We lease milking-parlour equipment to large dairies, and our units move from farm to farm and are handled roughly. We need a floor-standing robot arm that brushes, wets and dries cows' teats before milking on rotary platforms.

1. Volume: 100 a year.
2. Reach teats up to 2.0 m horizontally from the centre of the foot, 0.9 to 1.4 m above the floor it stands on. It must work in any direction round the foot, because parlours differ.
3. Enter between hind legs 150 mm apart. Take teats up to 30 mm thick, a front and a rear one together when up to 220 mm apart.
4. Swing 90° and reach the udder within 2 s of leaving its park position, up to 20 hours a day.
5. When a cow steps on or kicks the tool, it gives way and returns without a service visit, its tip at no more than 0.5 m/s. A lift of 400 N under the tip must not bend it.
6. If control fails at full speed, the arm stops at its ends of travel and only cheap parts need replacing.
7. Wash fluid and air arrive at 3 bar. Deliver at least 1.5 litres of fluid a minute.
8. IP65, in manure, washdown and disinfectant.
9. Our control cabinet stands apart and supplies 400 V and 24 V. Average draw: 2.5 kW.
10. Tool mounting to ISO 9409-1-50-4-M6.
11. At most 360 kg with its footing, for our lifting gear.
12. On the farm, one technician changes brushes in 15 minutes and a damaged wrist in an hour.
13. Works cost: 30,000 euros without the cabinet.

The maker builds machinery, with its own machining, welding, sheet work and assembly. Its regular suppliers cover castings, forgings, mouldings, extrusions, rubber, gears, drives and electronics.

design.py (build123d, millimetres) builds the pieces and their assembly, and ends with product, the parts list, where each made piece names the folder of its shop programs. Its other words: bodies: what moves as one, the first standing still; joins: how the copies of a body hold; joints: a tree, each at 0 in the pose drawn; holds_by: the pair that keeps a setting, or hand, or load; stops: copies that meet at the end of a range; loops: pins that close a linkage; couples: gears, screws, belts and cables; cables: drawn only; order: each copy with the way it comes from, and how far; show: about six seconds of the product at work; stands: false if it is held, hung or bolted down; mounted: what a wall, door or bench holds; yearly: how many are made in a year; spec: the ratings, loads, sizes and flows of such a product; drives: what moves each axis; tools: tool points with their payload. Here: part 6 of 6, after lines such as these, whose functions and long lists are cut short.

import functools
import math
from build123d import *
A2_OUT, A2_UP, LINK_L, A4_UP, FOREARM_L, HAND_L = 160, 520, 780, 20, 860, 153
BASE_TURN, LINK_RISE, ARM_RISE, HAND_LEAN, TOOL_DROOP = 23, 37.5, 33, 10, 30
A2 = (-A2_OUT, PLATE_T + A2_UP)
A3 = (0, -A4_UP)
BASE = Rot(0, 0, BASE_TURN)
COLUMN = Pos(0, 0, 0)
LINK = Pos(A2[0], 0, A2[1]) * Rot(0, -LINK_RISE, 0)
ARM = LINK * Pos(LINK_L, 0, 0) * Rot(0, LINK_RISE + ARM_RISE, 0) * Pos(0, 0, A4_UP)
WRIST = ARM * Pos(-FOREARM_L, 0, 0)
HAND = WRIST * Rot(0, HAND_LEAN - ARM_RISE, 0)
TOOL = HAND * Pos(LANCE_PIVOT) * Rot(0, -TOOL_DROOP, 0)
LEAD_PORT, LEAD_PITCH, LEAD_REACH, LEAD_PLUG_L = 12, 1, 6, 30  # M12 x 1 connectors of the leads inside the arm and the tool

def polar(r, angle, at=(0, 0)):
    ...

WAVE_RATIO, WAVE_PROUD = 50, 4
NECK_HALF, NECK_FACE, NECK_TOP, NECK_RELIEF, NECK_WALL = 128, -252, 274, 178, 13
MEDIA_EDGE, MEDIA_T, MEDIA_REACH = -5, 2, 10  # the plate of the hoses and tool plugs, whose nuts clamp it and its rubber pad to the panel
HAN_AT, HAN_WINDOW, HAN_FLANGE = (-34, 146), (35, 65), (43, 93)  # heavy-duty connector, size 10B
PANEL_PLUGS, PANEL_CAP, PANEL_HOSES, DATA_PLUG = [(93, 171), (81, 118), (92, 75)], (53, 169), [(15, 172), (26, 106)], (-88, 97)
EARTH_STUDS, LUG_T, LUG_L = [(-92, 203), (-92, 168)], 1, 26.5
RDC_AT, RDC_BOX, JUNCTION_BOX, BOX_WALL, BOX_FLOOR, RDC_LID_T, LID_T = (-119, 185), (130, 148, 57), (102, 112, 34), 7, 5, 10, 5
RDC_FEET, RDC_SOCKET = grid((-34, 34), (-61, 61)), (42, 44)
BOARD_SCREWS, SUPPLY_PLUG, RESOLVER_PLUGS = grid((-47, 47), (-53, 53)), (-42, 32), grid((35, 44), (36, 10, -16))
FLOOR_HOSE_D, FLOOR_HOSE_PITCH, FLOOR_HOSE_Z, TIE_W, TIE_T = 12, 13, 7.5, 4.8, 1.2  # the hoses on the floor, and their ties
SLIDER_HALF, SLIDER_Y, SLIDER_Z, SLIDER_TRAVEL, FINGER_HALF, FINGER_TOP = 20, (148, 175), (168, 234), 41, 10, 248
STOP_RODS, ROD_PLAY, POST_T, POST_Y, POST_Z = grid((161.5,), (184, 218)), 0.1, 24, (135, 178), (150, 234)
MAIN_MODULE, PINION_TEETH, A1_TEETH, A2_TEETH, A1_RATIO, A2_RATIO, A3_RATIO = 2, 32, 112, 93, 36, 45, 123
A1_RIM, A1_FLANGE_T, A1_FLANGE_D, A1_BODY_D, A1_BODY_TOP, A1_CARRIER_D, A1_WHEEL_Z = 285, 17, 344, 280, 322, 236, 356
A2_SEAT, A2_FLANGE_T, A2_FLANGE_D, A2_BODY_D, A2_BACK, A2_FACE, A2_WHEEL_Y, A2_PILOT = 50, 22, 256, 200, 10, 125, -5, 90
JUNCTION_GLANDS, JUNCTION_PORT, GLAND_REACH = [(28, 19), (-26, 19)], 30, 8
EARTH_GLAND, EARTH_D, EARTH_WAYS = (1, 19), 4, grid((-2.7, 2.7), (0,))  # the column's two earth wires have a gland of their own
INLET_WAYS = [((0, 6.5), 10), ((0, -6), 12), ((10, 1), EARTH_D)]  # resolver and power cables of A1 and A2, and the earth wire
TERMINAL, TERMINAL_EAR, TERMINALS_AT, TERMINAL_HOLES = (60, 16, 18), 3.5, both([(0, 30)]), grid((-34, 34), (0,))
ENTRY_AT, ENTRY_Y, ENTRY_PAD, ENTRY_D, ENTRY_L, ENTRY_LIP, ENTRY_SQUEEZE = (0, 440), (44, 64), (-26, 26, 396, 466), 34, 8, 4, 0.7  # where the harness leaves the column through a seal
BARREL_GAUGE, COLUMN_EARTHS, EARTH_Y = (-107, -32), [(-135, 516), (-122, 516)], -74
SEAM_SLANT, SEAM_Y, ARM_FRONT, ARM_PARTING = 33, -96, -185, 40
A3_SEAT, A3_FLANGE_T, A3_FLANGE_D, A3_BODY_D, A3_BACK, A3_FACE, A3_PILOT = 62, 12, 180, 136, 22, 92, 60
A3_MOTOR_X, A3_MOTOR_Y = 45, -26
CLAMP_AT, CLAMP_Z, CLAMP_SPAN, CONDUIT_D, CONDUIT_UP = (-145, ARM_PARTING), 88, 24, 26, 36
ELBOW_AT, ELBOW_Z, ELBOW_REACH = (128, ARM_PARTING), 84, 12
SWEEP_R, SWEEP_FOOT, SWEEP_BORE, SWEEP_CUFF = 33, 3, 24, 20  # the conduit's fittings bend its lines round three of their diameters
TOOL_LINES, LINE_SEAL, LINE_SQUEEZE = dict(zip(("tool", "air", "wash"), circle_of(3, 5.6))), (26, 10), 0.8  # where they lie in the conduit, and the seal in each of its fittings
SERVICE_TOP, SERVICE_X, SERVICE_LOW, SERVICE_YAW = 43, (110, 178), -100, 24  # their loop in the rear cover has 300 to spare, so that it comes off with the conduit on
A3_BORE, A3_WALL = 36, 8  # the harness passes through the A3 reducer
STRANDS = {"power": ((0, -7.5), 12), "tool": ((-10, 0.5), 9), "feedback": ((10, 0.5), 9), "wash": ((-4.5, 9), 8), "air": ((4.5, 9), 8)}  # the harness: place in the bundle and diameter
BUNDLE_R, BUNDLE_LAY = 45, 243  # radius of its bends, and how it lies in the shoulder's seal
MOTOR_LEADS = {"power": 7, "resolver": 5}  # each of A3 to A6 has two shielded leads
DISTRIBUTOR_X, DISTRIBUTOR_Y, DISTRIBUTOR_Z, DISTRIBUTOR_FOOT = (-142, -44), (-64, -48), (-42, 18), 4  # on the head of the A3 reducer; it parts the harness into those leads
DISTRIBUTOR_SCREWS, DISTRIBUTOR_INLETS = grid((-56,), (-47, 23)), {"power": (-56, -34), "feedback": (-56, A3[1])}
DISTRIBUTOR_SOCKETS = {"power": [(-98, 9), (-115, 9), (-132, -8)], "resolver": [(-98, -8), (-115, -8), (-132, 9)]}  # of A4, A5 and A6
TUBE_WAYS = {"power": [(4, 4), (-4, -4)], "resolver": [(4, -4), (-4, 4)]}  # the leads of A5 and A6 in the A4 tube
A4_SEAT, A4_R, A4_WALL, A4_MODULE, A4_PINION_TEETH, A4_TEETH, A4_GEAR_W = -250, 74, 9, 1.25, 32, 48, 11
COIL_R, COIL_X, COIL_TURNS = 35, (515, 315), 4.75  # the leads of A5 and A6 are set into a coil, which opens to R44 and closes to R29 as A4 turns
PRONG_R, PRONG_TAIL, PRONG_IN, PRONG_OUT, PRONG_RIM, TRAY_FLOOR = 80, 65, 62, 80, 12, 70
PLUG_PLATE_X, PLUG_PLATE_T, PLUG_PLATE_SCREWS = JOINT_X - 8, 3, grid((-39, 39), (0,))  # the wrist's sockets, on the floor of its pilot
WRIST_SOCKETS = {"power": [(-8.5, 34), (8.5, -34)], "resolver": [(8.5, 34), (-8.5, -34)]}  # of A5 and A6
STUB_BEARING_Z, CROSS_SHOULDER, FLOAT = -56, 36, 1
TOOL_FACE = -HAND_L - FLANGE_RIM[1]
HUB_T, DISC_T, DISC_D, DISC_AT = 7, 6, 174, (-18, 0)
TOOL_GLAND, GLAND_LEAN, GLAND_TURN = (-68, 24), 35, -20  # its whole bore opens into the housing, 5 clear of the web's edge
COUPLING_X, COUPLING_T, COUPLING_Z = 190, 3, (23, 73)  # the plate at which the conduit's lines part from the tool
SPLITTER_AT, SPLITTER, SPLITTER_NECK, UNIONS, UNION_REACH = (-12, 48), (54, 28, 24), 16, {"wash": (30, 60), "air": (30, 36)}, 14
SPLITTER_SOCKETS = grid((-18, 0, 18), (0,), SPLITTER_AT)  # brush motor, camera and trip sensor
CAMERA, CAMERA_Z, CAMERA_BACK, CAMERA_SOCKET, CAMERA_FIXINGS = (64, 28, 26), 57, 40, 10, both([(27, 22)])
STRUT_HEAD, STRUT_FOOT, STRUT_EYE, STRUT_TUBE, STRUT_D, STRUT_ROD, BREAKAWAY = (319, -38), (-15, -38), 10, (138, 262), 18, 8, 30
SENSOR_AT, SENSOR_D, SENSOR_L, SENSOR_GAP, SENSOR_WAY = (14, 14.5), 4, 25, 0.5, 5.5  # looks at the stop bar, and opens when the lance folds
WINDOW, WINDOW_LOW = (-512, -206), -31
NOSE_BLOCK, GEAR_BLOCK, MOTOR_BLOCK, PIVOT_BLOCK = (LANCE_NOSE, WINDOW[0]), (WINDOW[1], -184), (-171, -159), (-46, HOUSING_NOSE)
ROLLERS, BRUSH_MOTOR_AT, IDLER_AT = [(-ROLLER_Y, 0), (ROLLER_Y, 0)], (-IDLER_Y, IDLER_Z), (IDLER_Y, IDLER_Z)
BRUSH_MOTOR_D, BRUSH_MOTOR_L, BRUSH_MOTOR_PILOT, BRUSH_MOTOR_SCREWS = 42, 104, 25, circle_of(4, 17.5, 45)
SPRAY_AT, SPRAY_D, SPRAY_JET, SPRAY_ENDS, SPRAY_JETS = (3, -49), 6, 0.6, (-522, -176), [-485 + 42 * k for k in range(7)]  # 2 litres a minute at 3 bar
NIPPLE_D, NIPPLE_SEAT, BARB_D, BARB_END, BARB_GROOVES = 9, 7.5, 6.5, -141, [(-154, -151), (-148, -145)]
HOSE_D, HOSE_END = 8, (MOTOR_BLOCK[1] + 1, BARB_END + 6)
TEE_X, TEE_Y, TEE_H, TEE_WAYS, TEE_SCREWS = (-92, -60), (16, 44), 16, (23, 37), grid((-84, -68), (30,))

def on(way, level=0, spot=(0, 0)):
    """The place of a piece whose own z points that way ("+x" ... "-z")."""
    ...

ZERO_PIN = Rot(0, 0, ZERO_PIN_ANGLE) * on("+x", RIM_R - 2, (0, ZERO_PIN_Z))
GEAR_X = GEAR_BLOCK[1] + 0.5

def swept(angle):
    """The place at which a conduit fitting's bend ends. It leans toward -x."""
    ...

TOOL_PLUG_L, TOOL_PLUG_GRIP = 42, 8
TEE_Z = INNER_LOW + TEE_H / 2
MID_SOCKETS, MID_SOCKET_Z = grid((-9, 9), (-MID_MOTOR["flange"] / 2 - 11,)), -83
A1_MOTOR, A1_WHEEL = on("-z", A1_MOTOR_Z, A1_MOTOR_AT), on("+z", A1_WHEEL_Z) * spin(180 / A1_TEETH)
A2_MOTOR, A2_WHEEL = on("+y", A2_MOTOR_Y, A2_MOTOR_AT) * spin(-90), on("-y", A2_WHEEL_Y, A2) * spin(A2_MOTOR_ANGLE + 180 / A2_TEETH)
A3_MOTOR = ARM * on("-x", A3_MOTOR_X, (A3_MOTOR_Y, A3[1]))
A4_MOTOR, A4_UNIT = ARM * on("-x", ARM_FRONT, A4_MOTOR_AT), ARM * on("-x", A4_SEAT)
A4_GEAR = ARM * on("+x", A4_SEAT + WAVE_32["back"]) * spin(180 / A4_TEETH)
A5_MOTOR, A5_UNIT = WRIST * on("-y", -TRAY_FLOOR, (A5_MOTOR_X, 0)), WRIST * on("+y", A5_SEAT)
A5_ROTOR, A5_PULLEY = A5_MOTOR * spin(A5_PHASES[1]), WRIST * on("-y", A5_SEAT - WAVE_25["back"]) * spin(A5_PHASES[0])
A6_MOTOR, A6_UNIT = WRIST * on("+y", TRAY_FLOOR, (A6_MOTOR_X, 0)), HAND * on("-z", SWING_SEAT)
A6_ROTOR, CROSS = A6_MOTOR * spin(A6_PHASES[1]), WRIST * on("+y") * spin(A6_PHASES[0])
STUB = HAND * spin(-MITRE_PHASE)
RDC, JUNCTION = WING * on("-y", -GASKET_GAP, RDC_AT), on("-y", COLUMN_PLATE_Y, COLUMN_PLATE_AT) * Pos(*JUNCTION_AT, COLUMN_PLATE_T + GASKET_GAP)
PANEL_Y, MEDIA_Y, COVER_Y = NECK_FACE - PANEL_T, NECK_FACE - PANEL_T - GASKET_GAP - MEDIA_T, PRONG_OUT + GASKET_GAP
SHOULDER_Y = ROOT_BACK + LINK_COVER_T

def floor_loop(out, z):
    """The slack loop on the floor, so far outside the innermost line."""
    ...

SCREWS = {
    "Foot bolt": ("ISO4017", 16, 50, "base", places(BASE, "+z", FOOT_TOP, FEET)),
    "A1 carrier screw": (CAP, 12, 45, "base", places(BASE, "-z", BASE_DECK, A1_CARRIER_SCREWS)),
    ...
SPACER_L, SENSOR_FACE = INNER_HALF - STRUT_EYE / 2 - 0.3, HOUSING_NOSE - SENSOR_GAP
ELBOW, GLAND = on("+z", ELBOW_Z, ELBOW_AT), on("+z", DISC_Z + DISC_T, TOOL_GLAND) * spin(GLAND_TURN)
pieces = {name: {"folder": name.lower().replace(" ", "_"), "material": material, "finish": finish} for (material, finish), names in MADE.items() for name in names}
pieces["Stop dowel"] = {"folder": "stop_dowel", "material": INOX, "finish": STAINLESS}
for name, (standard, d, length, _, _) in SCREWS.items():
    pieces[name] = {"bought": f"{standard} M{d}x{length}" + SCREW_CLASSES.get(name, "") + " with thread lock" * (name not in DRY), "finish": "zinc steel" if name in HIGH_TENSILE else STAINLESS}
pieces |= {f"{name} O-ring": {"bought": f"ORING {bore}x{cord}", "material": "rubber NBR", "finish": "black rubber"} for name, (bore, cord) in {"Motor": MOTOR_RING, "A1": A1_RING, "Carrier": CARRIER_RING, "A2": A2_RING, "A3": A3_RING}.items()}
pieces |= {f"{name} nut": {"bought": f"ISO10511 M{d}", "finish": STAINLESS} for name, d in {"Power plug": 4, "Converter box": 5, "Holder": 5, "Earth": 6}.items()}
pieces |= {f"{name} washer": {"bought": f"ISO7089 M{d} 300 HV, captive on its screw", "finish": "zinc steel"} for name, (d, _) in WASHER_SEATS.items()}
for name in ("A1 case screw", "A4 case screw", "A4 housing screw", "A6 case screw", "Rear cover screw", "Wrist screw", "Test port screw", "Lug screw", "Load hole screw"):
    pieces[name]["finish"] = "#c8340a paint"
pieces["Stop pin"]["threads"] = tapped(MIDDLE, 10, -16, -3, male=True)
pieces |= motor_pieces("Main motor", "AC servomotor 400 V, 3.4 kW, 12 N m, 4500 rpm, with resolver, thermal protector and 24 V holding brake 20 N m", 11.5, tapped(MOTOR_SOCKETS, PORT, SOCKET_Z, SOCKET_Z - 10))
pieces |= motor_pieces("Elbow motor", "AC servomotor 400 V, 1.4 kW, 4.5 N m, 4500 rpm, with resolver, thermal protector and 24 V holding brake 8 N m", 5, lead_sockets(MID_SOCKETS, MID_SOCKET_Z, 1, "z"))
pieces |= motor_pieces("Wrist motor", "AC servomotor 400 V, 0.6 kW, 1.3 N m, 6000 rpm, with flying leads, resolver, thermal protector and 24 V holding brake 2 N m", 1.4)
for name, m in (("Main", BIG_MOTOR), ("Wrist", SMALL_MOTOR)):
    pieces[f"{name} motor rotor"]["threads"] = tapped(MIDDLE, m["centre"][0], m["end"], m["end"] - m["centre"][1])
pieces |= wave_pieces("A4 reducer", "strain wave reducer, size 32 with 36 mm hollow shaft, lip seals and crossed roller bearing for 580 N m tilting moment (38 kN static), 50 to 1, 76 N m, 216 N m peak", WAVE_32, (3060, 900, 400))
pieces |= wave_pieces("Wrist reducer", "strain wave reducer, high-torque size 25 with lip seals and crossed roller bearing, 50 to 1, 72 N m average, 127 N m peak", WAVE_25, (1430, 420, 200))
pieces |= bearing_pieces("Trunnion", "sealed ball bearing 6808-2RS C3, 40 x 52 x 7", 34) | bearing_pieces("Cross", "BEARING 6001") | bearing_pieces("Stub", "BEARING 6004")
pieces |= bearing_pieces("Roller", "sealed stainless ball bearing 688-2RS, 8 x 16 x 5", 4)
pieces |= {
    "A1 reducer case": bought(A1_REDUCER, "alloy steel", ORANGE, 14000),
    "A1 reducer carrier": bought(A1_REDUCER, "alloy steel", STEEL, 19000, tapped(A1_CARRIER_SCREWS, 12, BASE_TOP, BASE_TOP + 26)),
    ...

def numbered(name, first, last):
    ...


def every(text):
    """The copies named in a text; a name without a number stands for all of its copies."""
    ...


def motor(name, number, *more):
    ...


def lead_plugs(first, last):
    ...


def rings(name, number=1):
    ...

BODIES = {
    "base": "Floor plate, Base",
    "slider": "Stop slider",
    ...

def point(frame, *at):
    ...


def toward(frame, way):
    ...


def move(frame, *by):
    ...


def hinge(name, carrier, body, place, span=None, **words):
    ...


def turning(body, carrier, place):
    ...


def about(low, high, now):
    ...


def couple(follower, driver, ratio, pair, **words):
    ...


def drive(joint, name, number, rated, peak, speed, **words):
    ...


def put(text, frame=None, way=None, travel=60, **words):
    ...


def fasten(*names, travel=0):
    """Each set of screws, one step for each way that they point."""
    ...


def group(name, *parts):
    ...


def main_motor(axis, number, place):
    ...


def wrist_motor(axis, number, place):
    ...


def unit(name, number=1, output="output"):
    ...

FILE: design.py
ORDER = [step for part in (
    put("Base"), put("A1 cable tube", BASE, "+z", 80), put("Roof plate", BASE, "+z"), fasten("Roof screw"), put("Oil plug-6", BASE, "+x", 30),
    group("trailing stop", put("Stop slider"), put("Stop rod", BASE, "+x", 150), put("Slider ring-1", BASE, "-x"), put("Slider ring-2", BASE, "+x"),
          put("Crush sleeve-1", BASE, "-x"), put("Crush sleeve-2", BASE, "+x"), put("Stop post-1", BASE, "-x"), put("Stop post-2", BASE, "+x"), fasten("Stop rod screw")),
    put("@trailing stop", BASE, "+y"), fasten("Stop post screw"),
    group("turret", put("Column"), put("Cable tube seal", COLUMN, "-z", 130), put("Bending pin", COLUMN, "+y"), put("Shoulder stop ring", COLUMN, "+y", 30),
          group("A1 gear", put(unit("A1 reducer", output="carrier")), put("A1 O-ring", COLUMN, "+z", 110), put("Carrier O-ring", COLUMN, "-z"), put("A1 wheel", COLUMN, "+z"), fasten("A1 wheel screw")), put("@A1 gear", COLUMN, "-z", 120),
          put("Stop dog", COLUMN, "-z"), fasten("A1 case screw", "Stop dog screw")),
    put("@turret", COLUMN, "+z", 200), fasten("A1 carrier screw"),
    group("panel", put("Interface panel"), put("Media pad", BASE, "-y"), put("Media plate", BASE, "-y"),
          put("Power plug, Resolver plug, Supply plug, Signal plug, Ethernet plug, Capped socket, Hose fitting", BASE, "-y", 30), put(numbered("Panel nut", 1, 7), BASE, "+y", 20),
          put("Earth lug-2", BASE, "-y", 20), fasten("Power plug screw", "Earth screw"), put("Earth lug-1", BASE, "+y", 20), put("Power plug nut, Earth nut", BASE, "+y", 20)),
    put("Panel gasket", BASE, "-y", 20), put("@panel", BASE, "-y", 130), fasten("Panel screw", "Media plate screw"),
    group("footing", put("Floor plate"), put("Floor anchor, Foot pin", BASE, "+z", 40)), put("@footing", BASE, "-z", 60),  # on site the robot is lowered onto the anchored plate
    put("Foot bolt-1, Foot bolt-3, Foot bolt-4", BASE, "+z", 80), put("Foot bolt-2", path=[move(BASE, 0, 0, 60), move(BASE, -200, 0, 0)]),
    put("Converter pad", RDC, "+z"), put("Converter box", RDC, "+z"), fasten("Converter box screw"), put("Converter box nut", RDC, "-z", 15), put("Board standoff", RDC, "+z", 80), put("Resolver converter board", RDC, "+z", 80), fasten("Board screw"),
    put("Angled plug-1", RDC, "+x", 20), put("Angled plug-2", RDC, "-x", 20), put("Converter gasket", RDC, "+z"), put("Converter lid", RDC, "+z"), fasten("Converter lid screw"),
    put(numbered("Oil plug", 1, 4) + ", A1 buffer", COLUMN, "-y", 30), put("Oil plug-5", COLUMN, "+z", 30), put("Stop pin", ZERO_PIN, "+z", 30),
    put("Earth lug-3, Earth lug-4", COLUMN, "-y", 20), fasten("Column earth screw"), put("Cable entry seal-1", COLUMN, "+y", 20),
    put("Column plate", COLUMN, "-y"), fasten("Column plate screw"), put("Junction pad", COLUMN, "-y"), put("Junction box", COLUMN, "-y"), fasten("Junction box screw"),
    put("Junction grommet", COLUMN, "-y"), put("Signal strip, Terminal strip", COLUMN, "-y"), fasten("Terminal screw", travel=40),
    put("Cable gland-1, Cable gland-2", COLUMN, "+x", 15), put("Cable gland-3, Cable gland-4, Earth gland", COLUMN, "-x", 15), put("Junction gasket", COLUMN, "-y"), put("Junction lid", COLUMN, "-y"), fasten("Junction lid screw"),
    main_motor("A1", 1, A1_MOTOR), put("@A1 motor", COLUMN, "+z", 90), fasten("A1 motor screw"), put("Motor plug-1, Motor plug-2", A1_MOTOR, "+z", 15),
    group("A2 gear", put(unit("A2 reducer")), put("A2 O-ring", COLUMN, "-y", 80), put("A2 wheel", COLUMN, "-y"), fasten("A2 wheel screw")), put("@A2 gear", COLUMN, "+y", 100), fasten("A2 case screw"),
    main_motor("A2", 2, A2_MOTOR), put("@A2 motor", COLUMN, "-y", 90), fasten("A2 motor screw"), put("Motor plug-3, Motor plug-4", A2_MOTOR, "+z", 15),
    group("upper arm", put("Link arm"), put("Joint dowel-1, Joint dowel-2", COLUMN, "-y", 20), fasten("Lug screw")), put("@upper arm", COLUMN, "+y", 100), put("Shoulder washer", COLUMN, "+y", 100), fasten("Shoulder screw"),
    group("elbow", put("Arm housing"), put("Stop dowel", ARM, "+y"), put("Stop ring", ARM, "+y", 30), put("Joint dowel-3, Joint dowel-4", ARM, "-x", 20),
          group("A3 gear", put(unit("A3 reducer")), put("A3 O-ring", ARM, "-y", 150), put("Elbow grommet", ARM, "+y", 90)), put("@A3 gear", ARM, "+y", 170), fasten("A3 case screw"),
          put(motor("Elbow", 1, "rotor"), ARM, "+x", 80), fasten("A3 motor screw"), put(lead_plugs(1, 1), ARM, "-x", 10),
          put("Harness distributor", ARM, "-x", 150), fasten("Distributor screw", travel=150), put(lead_plugs(2, 4), ARM, "+y", 10)),
    put("@elbow", COLUMN, "-y"), put("Elbow washer", COLUMN, "+y", 80), fasten("Elbow screw"),
    put("Shoulder gasket, Elbow gasket", COLUMN, "+y"), put("Shoulder cover, Elbow cover", COLUMN, "+y"), fasten("Link cover screw"), put("Cable entry seal-2", COLUMN, "+y", 20),
    group("A4 drive", put("A4 housing"), put("A4 cable tube", ARM, "+x", 110), put("Harness grommet", ARM, "+x", 20), put("Oil plug-7", ARM, "+z", 30), put("Oil plug-8", ARM, "-z", 30),
          group("A4 motor", put(motor("Wrist", 1, "rotor")), put("A4 pinion", A4_MOTOR, "+z"), put("Hub washer-1", A4_MOTOR, "+z"), fasten("A4 pinion screw")), put("@A4 motor", ARM, "+x"), fasten("A4 motor screw")),
    put("@A4 drive", ARM, "-x", 130), fasten("A4 housing screw"),
    group("A4 gear", put(unit("A4 reducer")), put("A4 wheel", ARM, "+x"), fasten("A4 wheel screw")), put("@A4 gear", ARM, "-x", 100), fasten("A4 case screw"),
    group("forearm tube", put("Forearm"), put("A4 seal, Joint dowel-5", ARM, "+x", 20)), put("@forearm tube", ARM, "-x"), put("Forearm washer", ARM, "-x", 380), fasten("Forearm screw", travel=380),
    group("wrist", put("Wrist fork"), put("Joint dowel-6", ARM, "+x", 20), put("Swing body", HAND, "-z", 160), put(unit("Wrist reducer"), WRIST, "-y", 70), fasten("A5 case screw", "Swing body screw"),
          group("A6 gear", put(unit("Wrist reducer", 2)), put("Input stub", HAND, "+z"), fasten("Input stub screw"), put(rings("Stub"), HAND, "+z"), put("Key-3", STUB, "+x", 10), put("Mitre gear-2", HAND, "+z"),
                put("Hub washer-3", HAND, "+z"), fasten("Stub gear screw")),
          put("@A6 gear", HAND, "-z", 120), put("Tool flange", HAND, "-z"), fasten("Flange screw", travel=25), put("Seal ring", HAND, "-z"), fasten("A6 case screw"), put("Flange seal", HAND, "-z"),
          group("cross drive", put("Cross shaft"), put(rings("Cross"), HAND, "+y", 70), put("Trunnion", HAND, "+y", 80), put(rings("Cross", 2), HAND, "+y"), put("Key-1, Key-2", CROSS, "+x", 10), put("Mitre gear-1", HAND, "-y"),
                put("Hub washer-2", HAND, "-y"), fasten("Cross gear screw"), put("Small pulley-3", HAND, "+y")),
          put("@cross drive", HAND, "+y", 90), fasten("Trunnion screw"),
          group("cap", put("Bearing cap"), put("Trunnion seal", HAND, "-y")), put("@cap", HAND, "+y", 70), fasten("Bearing cap screw"), put(rings("Trunnion"), HAND, "+y"),
          put("Large pulley", WRIST, "-y"), fasten("A5 pulley screw"),
          wrist_motor("A5", 2, A5_MOTOR), put("@A5 motor", WRIST, "-y", 140), wrist_motor("A6", 3, A6_MOTOR), put("@A6 motor", WRIST, "+y", 140), fasten("Motor plate screw"),
          put("Plug plate", WRIST, "+x", 20), fasten("Plug plate screw"), put(lead_plugs(5, 6), WRIST, "+x", 15),
          put("A5 belt", in_place="wound"), put("A6 belt", in_place="wound"),  # endless belts, slid onto the pulleys and tensioned by the motor plates
          put("Pulley flange-1", WRIST, "-y"), put("Pulley flange-2, Pulley flange-3", WRIST, "+y"), fasten("A5 rotor screw", "A6 rotor screw", "Cross pulley screw"),
          put("A5 gasket", WRIST, "-y"), put("A5 cover", WRIST, "-y"), put("A6 gasket", WRIST, "+y"), put("A6 cover", WRIST, "+y"), fasten("Wrist cover screw", "Test port screw")),
    put("@wrist", ARM, "-x"),
    *(put(numbered(name, 2 * k + 1, 2 * k + 2), path=[move(WRIST, 26, 0, 0), move(WRIST, 0, *polar(60, 45 + 90 * k))]) for name in ("Wrist washer", "Wrist screw") for k in range(4)),
    put("Rear gasket", ARM, "+x", 240), put("Rear cover", ARM, "+x", 240), fasten("Rear cover screw"), put("Relief plug", ARM, "+y", 30),
    group("arm fitting", put("Conduit elbow"), put("Conduit seal-1", ARM, "-z", 20)), put("@arm fitting", ARM, "+z", 30), put("Conduit clamp", ARM, "+z", 30), fasten("Clamp screw", "Load hole screw"),
    group("brush tool", put("Tool housing"), put("Adapter disc", HAND, "+z"), put("Hinge strap-1", TOOL, "-y"), put("Hinge strap-2", TOOL, "+y"), put("Stop bar", TOOL, "-z"), put("Cross plate", TOOL, "-z"), put("Strut cheek", TOOL, "-z"),
          put("Coupling plate", TOOL, "-z", 100), put("Tool splitter", TOOL, "-x", 20), put("Hose union", path=[move(TOOL, 20, 0, 0), move(TOOL, 0, 0, -100)]), put("Panel nut-8", TOOL, "+x", 20), put("Panel nut-9, Panel nut-10", TOOL, "-x", 20),
          put("Brush plug, Camera plug-1, Sensor plug", TOOL, "-x", 10), group("tool fitting", put("Conduit gland"), put("Conduit seal-2", HAND, "-z", 20)), put("@tool fitting", HAND, "+z", 20), put("Tool plug", TOOL, "+x", 15),
          group("eye", put("Camera holder"), put("Camera", TOOL, "-z"), fasten("Camera screw"), put("Camera plug-2", TOOL, "+x", 10)), put("@eye", TOOL, "-x", 120), fasten("Holder screw"),
          *(put(numbered("Holder nut", first, first + 3), path=[move(TOOL, 0, way * 9, 0), move(TOOL, -120, 0, 0)]) for first, way in ((1, 1), (5, -1))),
          group("brush lance", put("Lance shell"), put("Lance rail", TOOL, "-z", 30),
                group("gear bearer", put("Gear block"), put(f"{rings('Roller', 3)}, {rings('Roller', 4)}", TOOL, "-x"), put("Idler pin", TOOL, "+x")), put("@gear bearer", TOOL, "+x", 240),
                fasten("Gear block screw", "Gear block foot screw"),
                put("Brush roller", TOOL, "+z", 80), put("Roller shaft-1, Roller shaft-2", TOOL, "-x", 400),
                group("nose bearer", put("Nose block"), put(f"{rings('Roller', 1)}, {rings('Roller', 2)}", TOOL, "+x")), put("@nose bearer", TOOL, "-x"),
                put("Brush gear", TOOL, "+x", 230), put("Idler gear", TOOL, "+x", 230),
                group("spray bar", put("Spray tube"), put("Spray plug", TOOL, "-x", 20), put("Spray nipple", TOOL, "+x", 20)), put("@spray bar", TOOL, "+x", 570),
                group("brush gearmotor", put("Motor block"), put("Brush motor, Brush motor shaft", TOOL, "+x"), fasten("Brush motor screw"), put("Brush pinion", TOOL, "-x")), put("@brush gearmotor", TOOL, "+x", 230),
                put("Spray hose", TOOL, "+x", 25), put("Hose clip", TOOL, "+x", 25), group("heel", put("Pivot block"), put("Trip sensor", TOOL, "+x", 40)), put("@heel", TOOL, "-z", 90),
                fasten("Lance screw", "Pivot block screw"),
                group("floor", put("Under plate"), put("Hose tee", TOOL, "+z", 30), fasten("Hose tee screw")), put("@floor", TOOL, "-z"), fasten("Under plate screw", "Rail screw"), put("Nose bumper", TOOL, "-x"), fasten("Bumper screw"),
                group("strut", put("Gas spring tube, Gas spring rod"), put("Strut pin", TOOL, "-y", 110), put("Strut spacer-1", TOOL, "-y"), put("Strut spacer-2", TOOL, "+y")), put("@strut", TOOL, "-z"), fasten("Strut pin screw")),
          put("@brush lance", TOOL, "-z", 80), put("Pivot pin", TOOL, "-y", 130), put("Pivot washer-1", TOOL, "-y"), put("Pivot washer-2", TOOL, "+y"), fasten("Pivot screw"),
          put("Cheek pin", TOOL, "-y"), fasten("Cheek pin screw")),
    put("Flange dowel", HAND, "-z"), put("Adapter hub", HAND, "-z"), put("@brush tool", HAND, "-z"), fasten("Adapter screw", travel=170), put("Cable tie", in_place="tied"),
) for step in part]


# ---- Cables
FRAMES = {"base": BASE, "column": COLUMN, "link": LINK, "arm": ARM, "forearm": WRIST, "tool": TOOL, "lance": TOOL, "floor": COLUMN, "flange": HAND, "converter": RDC, "junction": JUNCTION}
CARRIED_BY = {"floor": "base", "flange": "tool", "converter": "base", "junction": "column"}


def cable(d, finish, *legs):
    """Each leg is a frame's name and points in that frame; a point may carry the cable's direction there."""
    way = [(CARRIED_BY.get(name, name), FRAMES[name], p) for name, *points in legs for p in points]
    spots = [Vector(point(frame, *p[:3])) for _, frame, p in way]
    chord = lambda k: (spots[k + 1] - spots[k]).normalized() if 0 <= k < len(spots) - 1 else Vector()
    given = lambda frame, way: toward(frame, way) if isinstance(way, str) else move(frame, *way)
    heading = lambda k, frame, p: given(frame, p[3]) if len(p) > 3 else [round(v, 4) for v in (chord(k - 1) + chord(k)).normalized()]
    return {"d": d, "finish": finish, "through": [[body, list(spots[k]), heading(k, frame, p)] for k, (body, frame, p) in enumerate(way)]}


def run(frame, radius, *corners, side=None, at=(0, 0)):
    """A leg of straight runs whose corners are rounded, by the radius or by their fourth number. A strand lies `at` a place beside it."""
    spots = [Vector(corner[:3]) for corner in corners]
    ways = [(b - a).normalized() for a, b in zip(spots, spots[1:])]
    stations = [Plane(spots[0], x_dir=side, z_dir=ways[0])]
    for corner, spot, a, b in zip(corners[1:], spots[1:], ways, ways[1:]):
        angle, side = a.get_angle(b), stations[-1].x_dir
        lead = (*corner, radius)[3] * math.tan(math.radians(angle / 2))
        stations += [Plane(spot - a * lead, side, a), Plane(spot + b * lead, side.rotate(Axis((0, 0, 0), a.cross(b)), angle), b)]
    stations.append(Plane(spots[-1], stations[-1].x_dir, ways[-1]))
    return frame, *((*station.from_local_coords(at), station.z_dir) for station in stations)


def harness(name):
    """One strand: up the A1 tube, out of the column, in a free loop to the A2 axis, along the link and through A3."""
    bundle = functools.partial(run, at=STRANDS[name][0])
    (x, z), (lay_x, lay_z), (end_y, end_z) = ENTRY_AT, polar(1, BUNDLE_LAY), polar(1, -LINK_RISE - ARM_RISE)
    return (bundle("base", BUNDLE_R, GATHER[:3], (0, TUBE_RUN, GATHER[2]), (0, TUBE_RUN, GATHER[2] + 60), side=(-1, 0, 0)),
            bundle("column", BUNDLE_R, (0, TUBE_RUN, z - 60), (x, TUBE_RUN, z), (x, 92, z), (x, 150, z - 28), (x, LOOP_Y, z - 28, 110), (A2[0], LOOP_Y, A2[1], 60), (A2[0], SHOULDER_Y + 14, A2[1]), side=(-1, 0, 0)),
            bundle("link", BUNDLE_R, (0, SHOULDER_Y + ENTRY_LIP, 0), (0, 178, 0), (150, 178, 0), side=(lay_x, 0, lay_z)),
            bundle("link", BUNDLE_R, (600, 139, 0), (LINK_L, 139, 0), (LINK_L, 80, 0), side=(0, end_y, end_z)))


def from_elbow(name, radius, y, *corners):
    """The strand from the elbow's grommet on: it turns at that y."""
    (u, v), _ = STRANDS[name]
    return run("arm", radius, (u, A3_BACK + A3_WALL, A3[1] + v), (u, y, A3[1] + v), *corners)


def to_distributor(name, radius, first, second):
    """The strand leaves the A3 reducer in an S, whose corners lie at these two y."""
    x, z = DISTRIBUTOR_INLETS[name]
    return from_elbow(name, radius, first, (x, second, z), (x, DISTRIBUTOR_Y[1] - 8, z))


def to_conduit(name, radius, y, x):
    """Up round the A3 reducer's head, down and up again in the service loop, and through the elbow."""
    (_, v), d = STRANDS[name]
    (up, aside), (first, second), far = TOOL_LINES[name], SERVICE_X, ELBOW_AT[1]
    near, top = -10, SERVICE_TOP
    start, conduit = first - (far - near) / math.tan(math.radians(SERVICE_YAW)), ELBOW_Z + SWEEP_FOOT + SWEEP_R
    return (from_elbow(name, radius, y, (x, y, A3[1] + v, 3.1 * d), (x, near - aside, top + up, 3.1 * d), (start - 18, near - aside, top + up)),
            run("arm", SWEEP_R, (start - 12, near, top), (start, near, top), (first, far, top), (first, far, SERVICE_LOW), (second, far, SERVICE_LOW), (second, far, 22), (*ELBOW_AT, 44), (*ELBOW_AT, conduit),
                (ELBOW_AT[0] - SWEEP_R - SWEEP_CUFF, far, conduit), side=(0, 0, 1), at=(up, aside)))


def spot_on(frame, place, *at):
    """A point on a place, and its heading, in that frame."""
    local = Plane(frame.inverse() * place)
    return *local.from_local_coords(at or (0, 0, 0)), local.z_dir


def from_gland(name, x, spot):
    """Out of the conduit, through the seal, and to the coupling plate."""
    (u, v), corner = TOOL_LINES[name], SWEEP_FOOT + SWEEP_R * math.tan(math.radians(GLAND_LEAN / 2))
    way = [(GLAND * swept(GLAND_LEAN) * Pos(0, 0, SWEEP_CUFF)).position, *((GLAND * Pos(0, 0, z)).position for z in (corner, -DISC_T - 2))]
    return run("flange", SWEEP_R, *map(tuple, way), side=(*polar(1, GLAND_TURN - 90), 0), at=(u, -v)), ("tool", (x, *spot, "-x"))


def to_tee(name, y, z):
    return (("tool", (COUPLING_X + COUPLING_T - UNION_REACH, *UNIONS[name], "-x"), (124, y, z), (70, y, -16)), run("lance", 25, (0, y, -24), (-24, y, -24), (-47, y, TEE_Z), (TEE_X[1], y, TEE_Z)))


def from_splitter(k):
    return COUPLING_X - SPLITTER[2] - LEAD_PLUG_L, *SPLITTER_SOCKETS[k], "-x"


def elbow_lead(name, y, socket):
    """From the distributor over the A3 motor to its plug."""
    x, z = A3_MOTOR_X - MID_SOCKET_Z - LEAD_PLUG_L, A3[1] - socket[1]
    return run("arm", 3 * MOTOR_LEADS[name], (-66, y, DISTRIBUTOR_Z[1]), (-66, y, z), (0, y, z), (x - 20, A3_MOTOR_Y + socket[0], z), (x, A3_MOTOR_Y + socket[0], z))


def a4_lead(name, y, z):
    """From that place on the A4 motor, over it to the distributor."""
    (x, top), radius = DISTRIBUTOR_SOCKETS[name][0], 3 * MOTOR_LEADS[name]
    return run("arm", radius, (x, y, z), (x, y + radius + 0.5, z), (x, y + radius + 0.5, top), (x, DISTRIBUTOR_Y[1] + LEAD_PLUG_L, top))


def wrist_lead(name, k):
    """From the distributor through the A4 tube, and in a coil to the plug plate: k is 0 for A5 and 1 for A6."""
    (x, z), way, (first, last) = DISTRIBUTOR_SOCKETS[name][k + 1], TUBE_WAYS[name][k], COIL_X
    phase, count = math.degrees(math.atan2(way[1], way[0])), round(8 * COIL_TURNS)
    slope = (last - first) / (2 * math.pi * COIL_R * COIL_TURNS)
    turn = lambda n, angle: (first + (last - first) * n / count, *polar(COIL_R, angle), Vector(slope, *polar(1, angle + 90)).normalized())
    corners = [(x, 12, z), (ARM_FRONT + 8, *way)] if k else [(x, 12, z), (ARM_FRONT + 28, 12, z), (ARM_FRONT + 8, *way)]
    return (run("arm", 3 * MOTOR_LEADS[name], (x, DISTRIBUTOR_Y[1] + LEAD_PLUG_L, z), *corners, (ARM_FRONT - 7, *way)),
            ("forearm", (first + 65, *way, "-x"), (first + 17, *polar(27, phase + 62)), *(turn(n, phase + 120 + 45 * n) for n in range(count + 1)), (PLUG_PLATE_X + PLUG_PLATE_T + LEAD_PLUG_L, *WRIST_SOCKETS[name][k], "-x")))


def flying_lead(name, k, *more):
    return "forearm", (PLUG_PLATE_X + PLUG_PLATE_T - LEAD_REACH, *WRIST_SOCKETS[name][k], "-x"), *more


def panel_end(spot, out):
    return ("base", (spot[0], MEDIA_Y - out, spot[1], "-y"), (spot[0] + 4, MEDIA_Y - out - 45, spot[1] - 22))


def panel_back(spot):
    return spot[0], MEDIA_Y + MEDIA_REACH, spot[1], "+y"


RUBBER = "black rubber"
EARTH, AIR, WASH = "#b5c21f plastic", "#2f7fd0 plastic", "white plastic"
PLUG_BACK, DATA_BACK, GATHER = (HAN_AT[0], PANEL_Y + 16, HAN_AT[1], "+y"), (DATA_PLUG[0], PANEL_Y + 8, DATA_PLUG[1], "+y"), (0, -110, 120, "+y")
TUBE_RUN, LOOP_Y = 6, 310  # where the harness stands in the A1 tube, and how far its loop to the link reaches
TOOL_SPLICE = harness("tool")[0][1]
CONDUIT_END = spot_on(HAND, HAND * GLAND * swept(GLAND_LEAN) * Rot(180, 0, 0))
LUG_BACK = [(EARTH_STUDS[0][0] + LUG_L, NECK_FACE + 3.5, EARTH_STUDS[0][1], "+x"), (-20, -226, 192), (14, -170, 160)]
JUNCTION_MOUTH, EARTH_POLES = JUNCTION_BOX[0] / 2 + 19, TERMINALS_AT[1][1] + TERMINAL[1] / 2
CABLES = [
    cable(16, RUBBER, ("base", (HAN_AT[0], PANEL_Y - 100, HAN_AT[1], "-y"), (-38, -412, 100)), ("floor", (80, -400, 30), (20, -380, 10), (-50, -386, 10), (-118, -354, 36), (-196, -280, 36), (-292, -232, 9))),
    cable(FLOOR_HOSE_D, AIR, panel_end(PANEL_HOSES[0], 23), ("base", (10, -385, 95)), floor_loop(0, FLOOR_HOSE_Z)),
    cable(FLOOR_HOSE_D, WASH, panel_end(PANEL_HOSES[1], 23), ("base", (22, -385, 70)), floor_loop(FLOOR_HOSE_PITCH, FLOOR_HOSE_Z)),
    cable(7, "#9a7fae plastic", panel_end(PANEL_PLUGS[0], 59), ("base", (62, -420, 85)), floor_loop(34, 5)),
    cable(7, "#b9b4bd plastic", panel_end(PANEL_PLUGS[1], 59), ("base", (64, -420, 62)), floor_loop(43, 5)),
    cable(7, "#b9b4bd plastic", panel_end(PANEL_PLUGS[2], 59), ("base", (66, -424, 44)), floor_loop(52, 5)),
    cable(5, EARTH, ("base", (EARTH_STUDS[1][0], PANEL_Y - 3.5, EARTH_STUDS[1][1] - LUG_L, "-z"), (-76, -288, 118), (-56, -390, 75)), ("floor", (60, -378, 22), (0, -362, 6), (-56, -368, 8), (-114, -340, 34), (-188, -268, 34), (-292, -218, 4))),
    cable(8, RUBBER, ("base", (DATA_PLUG[0], PANEL_Y - 61, DATA_PLUG[1], "-y"), (-102, -346, 72), (-130, -335, 42)), ("converter", (86, -104, 48), (83, -46, 44, "+y"))),
    cable(8, RUBBER, ("converter", (-83, -46, 44, "-y"), (-90, -110, 40)), ("floor", (-292, -204, 6))),
    *(cable(3, RUBBER, ("converter", (61, *RDC_SOCKET, "-x"), (x + 4, (y + RDC_SOCKET[0]) / 2, 44), (x, y, 22, "-z"))) for x, y in RESOLVER_PLUGS),
    cable(8, RUBBER, ("converter", (-61, *RDC_SOCKET, "+x"), (-46, 36, 40), (*SUPPLY_PLUG, 22, "-z"))),
    # behind the panel the hybrid tool cable fans out, under a shrink boot, into its three sockets
    *(cable(6, RUBBER, ("base", panel_back((x, z)), (x - 36, -190, (z + GATHER[2]) / 2), TOOL_SPLICE)) for x, z in PANEL_PLUGS[1:]),
    # the harness: motors, brakes and earth of A3 to A6, their resolvers and thermal protectors, the tool's lines, wash fluid and air
    cable(STRANDS["power"][1], RUBBER, ("base", PLUG_BACK), *harness("power"), to_distributor("power", 36, -5.5, -20)),
    cable(STRANDS["feedback"][1], RUBBER, ("base", DATA_BACK), *harness("feedback"), to_distributor("feedback", 27, 6, -32)),
    cable(STRANDS["tool"][1], RUBBER, ("base", panel_back(PANEL_PLUGS[0])), *harness("tool"), *to_conduit("tool", 27, -5, -74)),
    cable(HOSE_D, WASH, ("base", panel_back(PANEL_HOSES[1])), *harness("wash"), *to_conduit("wash", 27, -5, -64)),
    cable(HOSE_D, AIR, ("base", panel_back(PANEL_HOSES[0])), *harness("air"), *to_conduit("air", 36, -14, -64)),
    # resolvers, power and brakes of A1 and A2, and the earth: up the A1 tube to the terminal strips, and on through the glands
    *(cable(d, finish, ("base", *start), run("base", 40, (x, -90, 150), (x, y, 150), (x, y, 200)), run("column", 40, (x, y, 380), (x, y, z), (x, -60, z)), ("junction", (*spot, -12, "+z"), (*spot, BOX_FLOOR, "+z")))
      for (spot, d), finish, start, (x, y, z) in zip(INLET_WAYS, (RUBBER, RUBBER, EARTH), ([DATA_BACK], [PLUG_BACK], LUG_BACK), ((-7, -15, 460), (7, -15, 448), (18, -9, 459)))),
    *(cable(5, RUBBER, ("junction", (*spot, BOX_FLOOR, "+z"), (0, v - math.copysign(TERMINAL[1] / 2, v), BOX_FLOOR + 16, "+y" if v > 0 else "-y"))) for (spot, _), (_, v) in zip(INLET_WAYS, TERMINALS_AT)),
    cable(EARTH_D, EARTH, ("junction", (*INLET_WAYS[2][0], BOX_FLOOR, "+z"), (22, EARTH_POLES, BOX_FLOOR + 15, "-y"))),
    *(cable(5, RUBBER, ("junction", (way * JUNCTION_BOX[0] / 2, *gland), (way * TERMINAL[0] / 2, v - math.copysign(4, v), gland[1]))) for gland, (_, v) in zip(JUNCTION_GLANDS, TERMINALS_AT) for way in (-1, 1)),
    cable(10, RUBBER, ("junction", (JUNCTION_MOUTH, *JUNCTION_GLANDS[0], "+x")), ("column", (104, -138, 474), (136, -88, 490), (136, -78, 523, "+z"))),
    cable(11, RUBBER, ("junction", (JUNCTION_MOUTH, *JUNCTION_GLANDS[1], "+x")), ("column", (122, -138, 440), (164, -92, 476), (166, -78, 523, "+z"))),
    cable(10, RUBBER, ("junction", (-JUNCTION_MOUTH, *JUNCTION_GLANDS[0], "-x")), ("column", (-122, -152, 510), (-84, -150, 540), (10, -128, 540), (36, -126, 596), (15, -171, 616, "-y"))),
    cable(11, RUBBER, ("junction", (-JUNCTION_MOUTH, *JUNCTION_GLANDS[1], "-x")), ("column", (-144, -162, 486), (-90, -168, 540), (24, -150, 530), (58, -124, 610), (15, -171, 646, "-y"))),
    *(cable(EARTH_D, EARTH, ("column", (x, EARTH_Y - 3.5, z - LUG_L, "-z"), (x, -104, 456 + aside, "-y")),
            ("junction", (-JUNCTION_MOUTH, EARTH_GLAND[0] + aside, EARTH_GLAND[1], "+x"), (BOX_WALL - JUNCTION_BOX[0] / 2, EARTH_GLAND[0] + aside, EARTH_GLAND[1], "+x"), (aside - 22, EARTH_POLES, BOX_FLOOR + 15, "-y")))
      for (x, z), (aside, _) in zip(COLUMN_EARTHS, EARTH_WAYS)),
    # in the arm: a power lead, with the brake's pair and the earth, and a resolver lead for each of A3 to A6
    *(cable(MOTOR_LEADS[name], RUBBER, elbow_lead(name, y, socket)) for name, y, socket in zip(MOTOR_LEADS, (-59.5, -51.5), MID_SOCKETS)),
    *(cable(MOTOR_LEADS[name], RUBBER, a4_lead(name, *spot)) for name, spot in zip(MOTOR_LEADS, ((26, -50), (23.5, -39)))),
    *(cable(d, RUBBER, *wrist_lead(name, k)) for name, d in MOTOR_LEADS.items() for k in (0, 1)),
    cable(MOTOR_LEADS["power"], RUBBER, flying_lead("power", 0, (190, 8, 41), (164, 14, 33), (149, 18, 22))),
    cable(MOTOR_LEADS["resolver"], RUBBER, flying_lead("resolver", 0, (190, 22, 39), (164, 26, 32), (149, 30, 22))),
    cable(MOTOR_LEADS["power"], RUBBER, flying_lead("power", 1, (204, 3, -38), (184, -14, -34), (179, -24, -23))),
    cable(MOTOR_LEADS["resolver"], RUBBER, flying_lead("resolver", 1, (214, -13, -32), (203, -26, -25))),
    # the conduit to the tool, what it carries, and the tool's own leads and hoses
    cable(CONDUIT_D, RUBBER, ("arm", spot_on(ARM, ARM * ELBOW * swept(90)), (*CLAMP_AT, CLAMP_Z + CONDUIT_UP, "-x"), (-290, 58, 124), (-400, 72, 108), (-520, 104, 58)),
          ("forearm", (190, 140, 16), (25, 145, 16)), ("flange", (-100, 110, 8), (-128, 55, -60), CONDUIT_END)),
    cable(STRANDS["tool"][1], RUBBER, *from_gland("tool", COUPLING_X + SPLITTER_NECK - TOOL_PLUG_GRIP + TOOL_PLUG_L, SPLITTER_AT)),
    *(cable(HOSE_D, finish, *from_gland(name, COUPLING_X + COUPLING_T + 15, UNIONS[name])) for name, finish in (("wash", WASH), ("air", AIR))),
    cable(6, RUBBER, ("tool", from_splitter(1), (CAMERA_BACK + CAMERA_SOCKET + LEAD_PLUG_L, 0, CAMERA_Z, "-x"))),
    cable(6, RUBBER, ("tool", from_splitter(0), (102, -26, 18), (66, -18, -18)), ("lance", (0, -16, -24, "-x"), (MOTOR_BLOCK[1] + BRUSH_MOTOR_L, *BRUSH_MOTOR_AT, "-x"))),
    cable(2.5, RUBBER, ("tool", from_splitter(2), (102, 10, 18), (66, SENSOR_AT[0], -16)), run("lance", 9, (0, SENSOR_AT[0], -22), (-57, SENSOR_AT[0], -22), (-57, *SENSOR_AT), (SENSOR_FACE - SENSOR_L, *SENSOR_AT))),
    cable(HOSE_D, WASH, *to_tee("wash", TEE_WAYS[0], 12)),
    cable(HOSE_D, AIR, *to_tee("air", TEE_WAYS[1], 26)),
    cable(HOSE_D, WASH, run("lance", 25, (TEE_X[0], TEE_WAYS[0], TEE_Z), (TEE_X[0] - 11, TEE_WAYS[0], TEE_Z), (HOSE_END[1] + 11, *SPRAY_AT), (HOSE_END[1], *SPRAY_AT))),
]

product = {
    "name": "Dairy teat pre-brushing robot arm",
    "yearly": 100,

    "pieces": pieces,
    "bodies": {body: every(text) + [copy for name, entry in SCREWS.items() if entry[3] == body for copy in every(name)] for body, text in BODIES.items()},
    "joins": [[*every(pair), kind] for kind, pairs in {
        "press": ["A1 cable tube, Base", "A4 cable tube, A4 housing", "Harness grommet, A4 cable tube", "Junction grommet, Junction box", "Cable tube seal, Column", "Flange seal, Seal ring", "Elbow grommet, A3 reducer case",
                  "Cable entry seal-1, Column", "Cable entry seal-2, Shoulder cover", "A4 seal, Forearm", "Trunnion seal, Bearing cap", "Trunnion bearing inner ring, Trunnion", "Stub bearing inner ring, Input stub",
                  *(f"Joint dowel-{k + 1}, {host}" for k, host in enumerate(["Link arm"] * 2 + ["Arm housing"] * 2 + ["Forearm", "Wrist fork"])), *(f"Foot pin-{k}, Floor plate" for k in (1, 2)),
                  "Stop dowel, Arm housing", "Stop ring, Stop dowel", *(f"Slider ring-{k}, Stop rod-2" for k in (1, 2)),
                  *(f"Bending pin-{k}, Column" for k in (1, 2)), *(f"Shoulder stop ring-{k}, Bending pin-{k}" for k in (1, 2)),
                  *(f"Motor cap-{k}, Main motor housing-{k}" for k in (1, 2)), "Flange dowel, Tool flange", "Idler pin, Gear block", "Spray nipple, Motor block", "Spray hose, Spray nipple", "Conduit seal-1, Conduit elbow", "Conduit seal-2, Conduit gland",
                  *(f"Cross bearing inner ring-{k}, Cross shaft" for k in (1, 2)),
                  *(f"Roller bearing outer ring-{k}, {'Nose' if k < 3 else 'Gear'} block" for k in (1, 2, 3, 4)), *(f"Roller bearing inner ring-{k}, Roller shaft-{k}" for k in (1, 2))],
        "crimp": ["Hose clip, Spray hose"],
        "glue": ["Trip sensor, Pivot block"],
        "weld": ["Adapter disc, Tool housing", "Cross plate, Tool housing", "Stop bar, Tool housing", "Coupling plate, Tool housing", "Spray nipple, Spray tube", "Spray plug, Spray tube",
                 *(f"Lance rail-{k}, Lance shell" for k in (1, 2)), *(f"Hinge strap-{k}, Tool housing" for k in (1, 2)), *(f"Strut cheek-{k}, Cross plate" for k in (1, 2))],  # TIG
    }.items() for pair in pairs],
    "joints": [
        # The six axes end at the controller's limits. Just beyond them, the dog drives the A1 slider onto its rings, and the link's lugs meet the rings of A2 and A3
        # With the conduit on, the cell's program keeps A4 and A6 to about a quarter turn each way; the ranges are the bare arm's
        hinge("A1", "base", "column", COLUMN * on("+z", A1_RIM), about(-185, 185, 90 - BASE_TURN)),
        hinge("A2", "column", "link", LINK * on("-y", A2_FACE - 40), about(-185, 65, LINK_RISE - 180)),
        hinge("A3", "link", "arm", ARM * on("-y", A3_SEAT, A3), about(-138, 175, 180 - LINK_RISE - ARM_RISE)),
        hinge("A4", "arm", "forearm", A4_UNIT, [-350, 350]),
        hinge("A5", "forearm", "swing", WRIST * on("-y"), about(-130, 130, 90 + ARM_RISE - HAND_LEAN)),
        hinge("A6", "swing", "tool", A6_UNIT, [-350, 350]),
        {"name": "trailing stop", "type": "slide", "on": "base", "moves": "slider", "at": point(BASE, 0, *STOP_RODS[0]), "axis": toward(BASE, "+x"), "range": [-SLIDER_TRAVEL, SLIDER_TRAVEL],
         "holds_by": "load"},  # it lies where the dog left it
        turning("A1 input", "column", A1_WHEEL), turning("A1 rotor", "column", A1_MOTOR), turning("A2 input", "column", A2_WHEEL), turning("A2 rotor", "column", A2_MOTOR), turning("A3 rotor", "arm", A3_MOTOR),
        turning("A4 input", "arm", A4_GEAR), turning("A4 rotor", "arm", A4_MOTOR), turning("A5 input", "forearm", A5_PULLEY), turning("A5 rotor", "forearm", A5_MOTOR),
        turning("A6 input", "swing", STUB * Pos(0, 0, STUB_BEARING_Z)), turning("cross shaft", "swing", CROSS * Pos(0, 0, TRAY_FLOOR)), turning("A6 rotor", "forearm", A6_MOTOR),
        hinge("breakaway", "tool", "lance", TOOL * on("-y"), [0, BREAKAWAY], holds_by="load"),  # the gas spring holds the lance on its stop until a kick folds it
        turning("strut tube", "tool", TOOL * on("-y", 0, STRUT_HEAD)),
        {"name": "strut rod", "type": "slide", "on": "strut tube", "moves": "strut rod", "at": point(TOOL, STRUT_TUBE[0], 0, STRUT_HEAD[1]), "axis": toward(TOOL, "+x"), "range": [-6, 54]},
        turning("brush drive", "lance", TOOL * on("+x", GEAR_X, BRUSH_MOTOR_AT)), turning("idler", "lance", TOOL * on("+x", GEAR_X, IDLER_AT)),
        turning("near roller", "lance", TOOL * on("+x", WINDOW[1], ROLLERS[0])), turning("far roller", "lance", TOOL * on("+x", WINDOW[1], ROLLERS[1])),
    ],
    "stops": [{"joint": "breakaway", "at": end, "between": every("Pivot block, Stop bar")} for end in (0, BREAKAWAY)]
             + [{"joint": "trailing stop", "at": way * SLIDER_TRAVEL, "between": every(f"Stop slider, Slider ring-{k}")} for k, way in ((1, -1), (2, 1))],
    "loops": [{"between": ["strut rod", "lance"], "at": point(TOOL, STRUT_FOOT[0], 0, STRUT_FOOT[1]), "axis": toward(TOOL, "+y")}],
    "couples": [
        couple("A1 input", "A1", A1_RATIO, "A1 reducer input, A1 reducer carrier", unit=True), couple("A1 rotor", "A1 input", A1_TEETH / PINION_TEETH, "Main pinion-1, A1 wheel"),
        couple("A2 input", "A2", A2_RATIO, "A2 reducer input, A2 reducer output", unit=True), couple("A2 rotor", "A2 input", A2_TEETH / PINION_TEETH, "Main pinion-2, A2 wheel"),
        couple("A3 rotor", "A3", A3_RATIO, "A3 reducer input, A3 reducer case", unit=True),
        couple("A4 input", "A4", WAVE_RATIO, "A4 reducer input, A4 reducer output", unit=True), couple("A4 rotor", "A4 input", A4_TEETH / A4_PINION_TEETH, "A4 pinion, A4 wheel"),
        couple("A5 input", "A5", -WAVE_RATIO, "Wrist reducer input-1, Wrist reducer output-1", unit=True), couple("A5 rotor", "A5 input", None, "Small pulley-1, Large pulley", belt="A5 belt-1"),
        couple("A6 input", "A6", WAVE_RATIO, "Wrist reducer input-2, Wrist reducer output-2", unit=True), couple("cross shaft", "A6 input", 1, "Mitre gear-1, Mitre gear-2"),
        couple("A6 rotor", "cross shaft", None, "Small pulley-2, Small pulley-3", belt="A6 belt-1"),
        couple("near roller", "brush drive", -1, "Brush gear-1, Brush pinion"), couple("idler", "brush drive", -1, "Idler gear, Brush pinion"), couple("far roller", "idler", -1, "Brush gear-2, Idler gear"),
    ],
    "drives": [
        drive("A1", "Main", 1, 900, 2000, 200), drive("A2", "Main", 2, 1250, 2700, 175), drive("A3", "Elbow", 1, 450, 1100, 190),
        drive("A4", "Wrist", 1, 70, 170, 430), drive("A5", "Wrist", 2, 66, 127, 430), drive("A6", "Wrist", 3, 39, 100, 630, **{"with": "A5"}),
        {"joint": "brush drive", "by": every("Brush motor, Brush motor shaft"), "rated": 1.6, "peak": 3, "speed": 2100},
    ],
    "tools": [{"on": "Tool flange-1", "at": point(HAND, 0, 0, TOOL_FACE), "payload_kg": 12}],
    # Supply rails, each with its own fuse or breaker in the cabinet:
    #   400 V, 32 A servo channels 1 and 2 -> the power plug's six 40 A contacts -> 12 mm lead -> terminal strip in the junction box -> A1 and A2 motors (9 A, 19.4 A for 2 s)
    #   400 V, 16 A servo channels 3 to 6 -> twelve of its 16 A contacts -> power strand -> distributor -> A3 (3.5 A, 8.6 A peak), A4, A5 and A6 motors (1.5 A, 3.9 A peak each; A5 and A6 by the plug plate)
    #   24 V, 4 A brake output -> four more of its 16 A contacts -> a pair in the 12 mm lead and a pair in the power strand -> the motors' power leads -> the six holding brakes (1 A each on A1 and A2, 1.6 A for the rest);
    #       the stop buttons and the gate switch cut these three rails in two channels
    #   24 V, 0.3 A, kept up by the cabinet's battery -> left angled plug -> resolver converter board, which answers by RS-485. Through the right angled plug and the resolver plug (33 of 40 pins: 2 for the
    #       excitation, two twisted pairs for each resolver, 7 for the thermal protectors) it reads A1 and A2 by the signal strip, and A3 to A6 by the feedback strand, the distributor and their resolver leads
    #   24 V, 8 A brush supply, cut by the same stop circuit -> supply plug -> tool strand -> conduit -> tool plug -> splitter -> brush motor (3.5 A, 6.5 A peak, driver built in; its speed line is on the signal plug)
    #   24 V, 1 A sensor supply -> supply plug -> the same way -> camera (0.25 A; its data on the Ethernet plug) and trip sensor, whose line on the signal plug stops the brushes and draws the arm back
    #   wash fluid and drying air, 3 bar, from solenoid valves off the robot -> hose fittings -> a hose each, with no joint inside the arm -> conduit -> unions in the tool housing -> tee with non-return valves
    #       in the lance -> spray tube (7 ml after the tee)
    #   earth: outer lug -> panel -> inner lug -> its own wire up the A1 tube -> earth poles of the terminal strip -> the column's lugs and the A1 and A2 motors; the power plug's earth contact -> power strand ->
    #       distributor -> the frames of A3 to A6
    # The strands and leads are torsion cable for 360 degrees a metre and are gripped only at their seals: A1 twists 0.55 m of them, A2 the loop of 0.55 m, and A3 the 0.95 m in the link.
    # A4 winds the 1.3 m of the coil in the forearm, 270 degrees a metre at most
    "cables": CABLES,
    "order": ORDER,
    "show": [
        {"move": {"A1": -25, "A2": 22, "A3": -4, "A5": -36}, "seconds": 1.3},
        {"move": {"A1": -15, "A2": 48, "A3": -18, "A5": -50, "A4": 6, "A6": 10, "brush drive": 720}, "seconds": 1.3},
        {"move": {"A1": 10, "A2": 46, "A3": -24, "A5": -42, "A4": -6, "A6": -12, "brush drive": 2880}, "seconds": 2, "steady": True},
        {"move": {"A1": 0, "A2": 0, "A3": 0, "A5": 0, "A4": 0, "A6": 0, "brush drive": 3600}, "seconds": 1.6},
    ],
    "stands": False,
    "mounted": every("Floor plate, Floor anchor"),
    "spec": {"grams": 306000, "volts": 400, "watts": 2500, "ip": 65,
             "flows": [{"of": "water", "bar": 3, "in": point(TOOL, BARB_END - 2, *SPRAY_AT), "out": point(TOOL, SPRAY_JETS[0], *SPRAY_AT), "bore": SPRAY_D - 2}]},  # from the nipple to the furthest jet
}
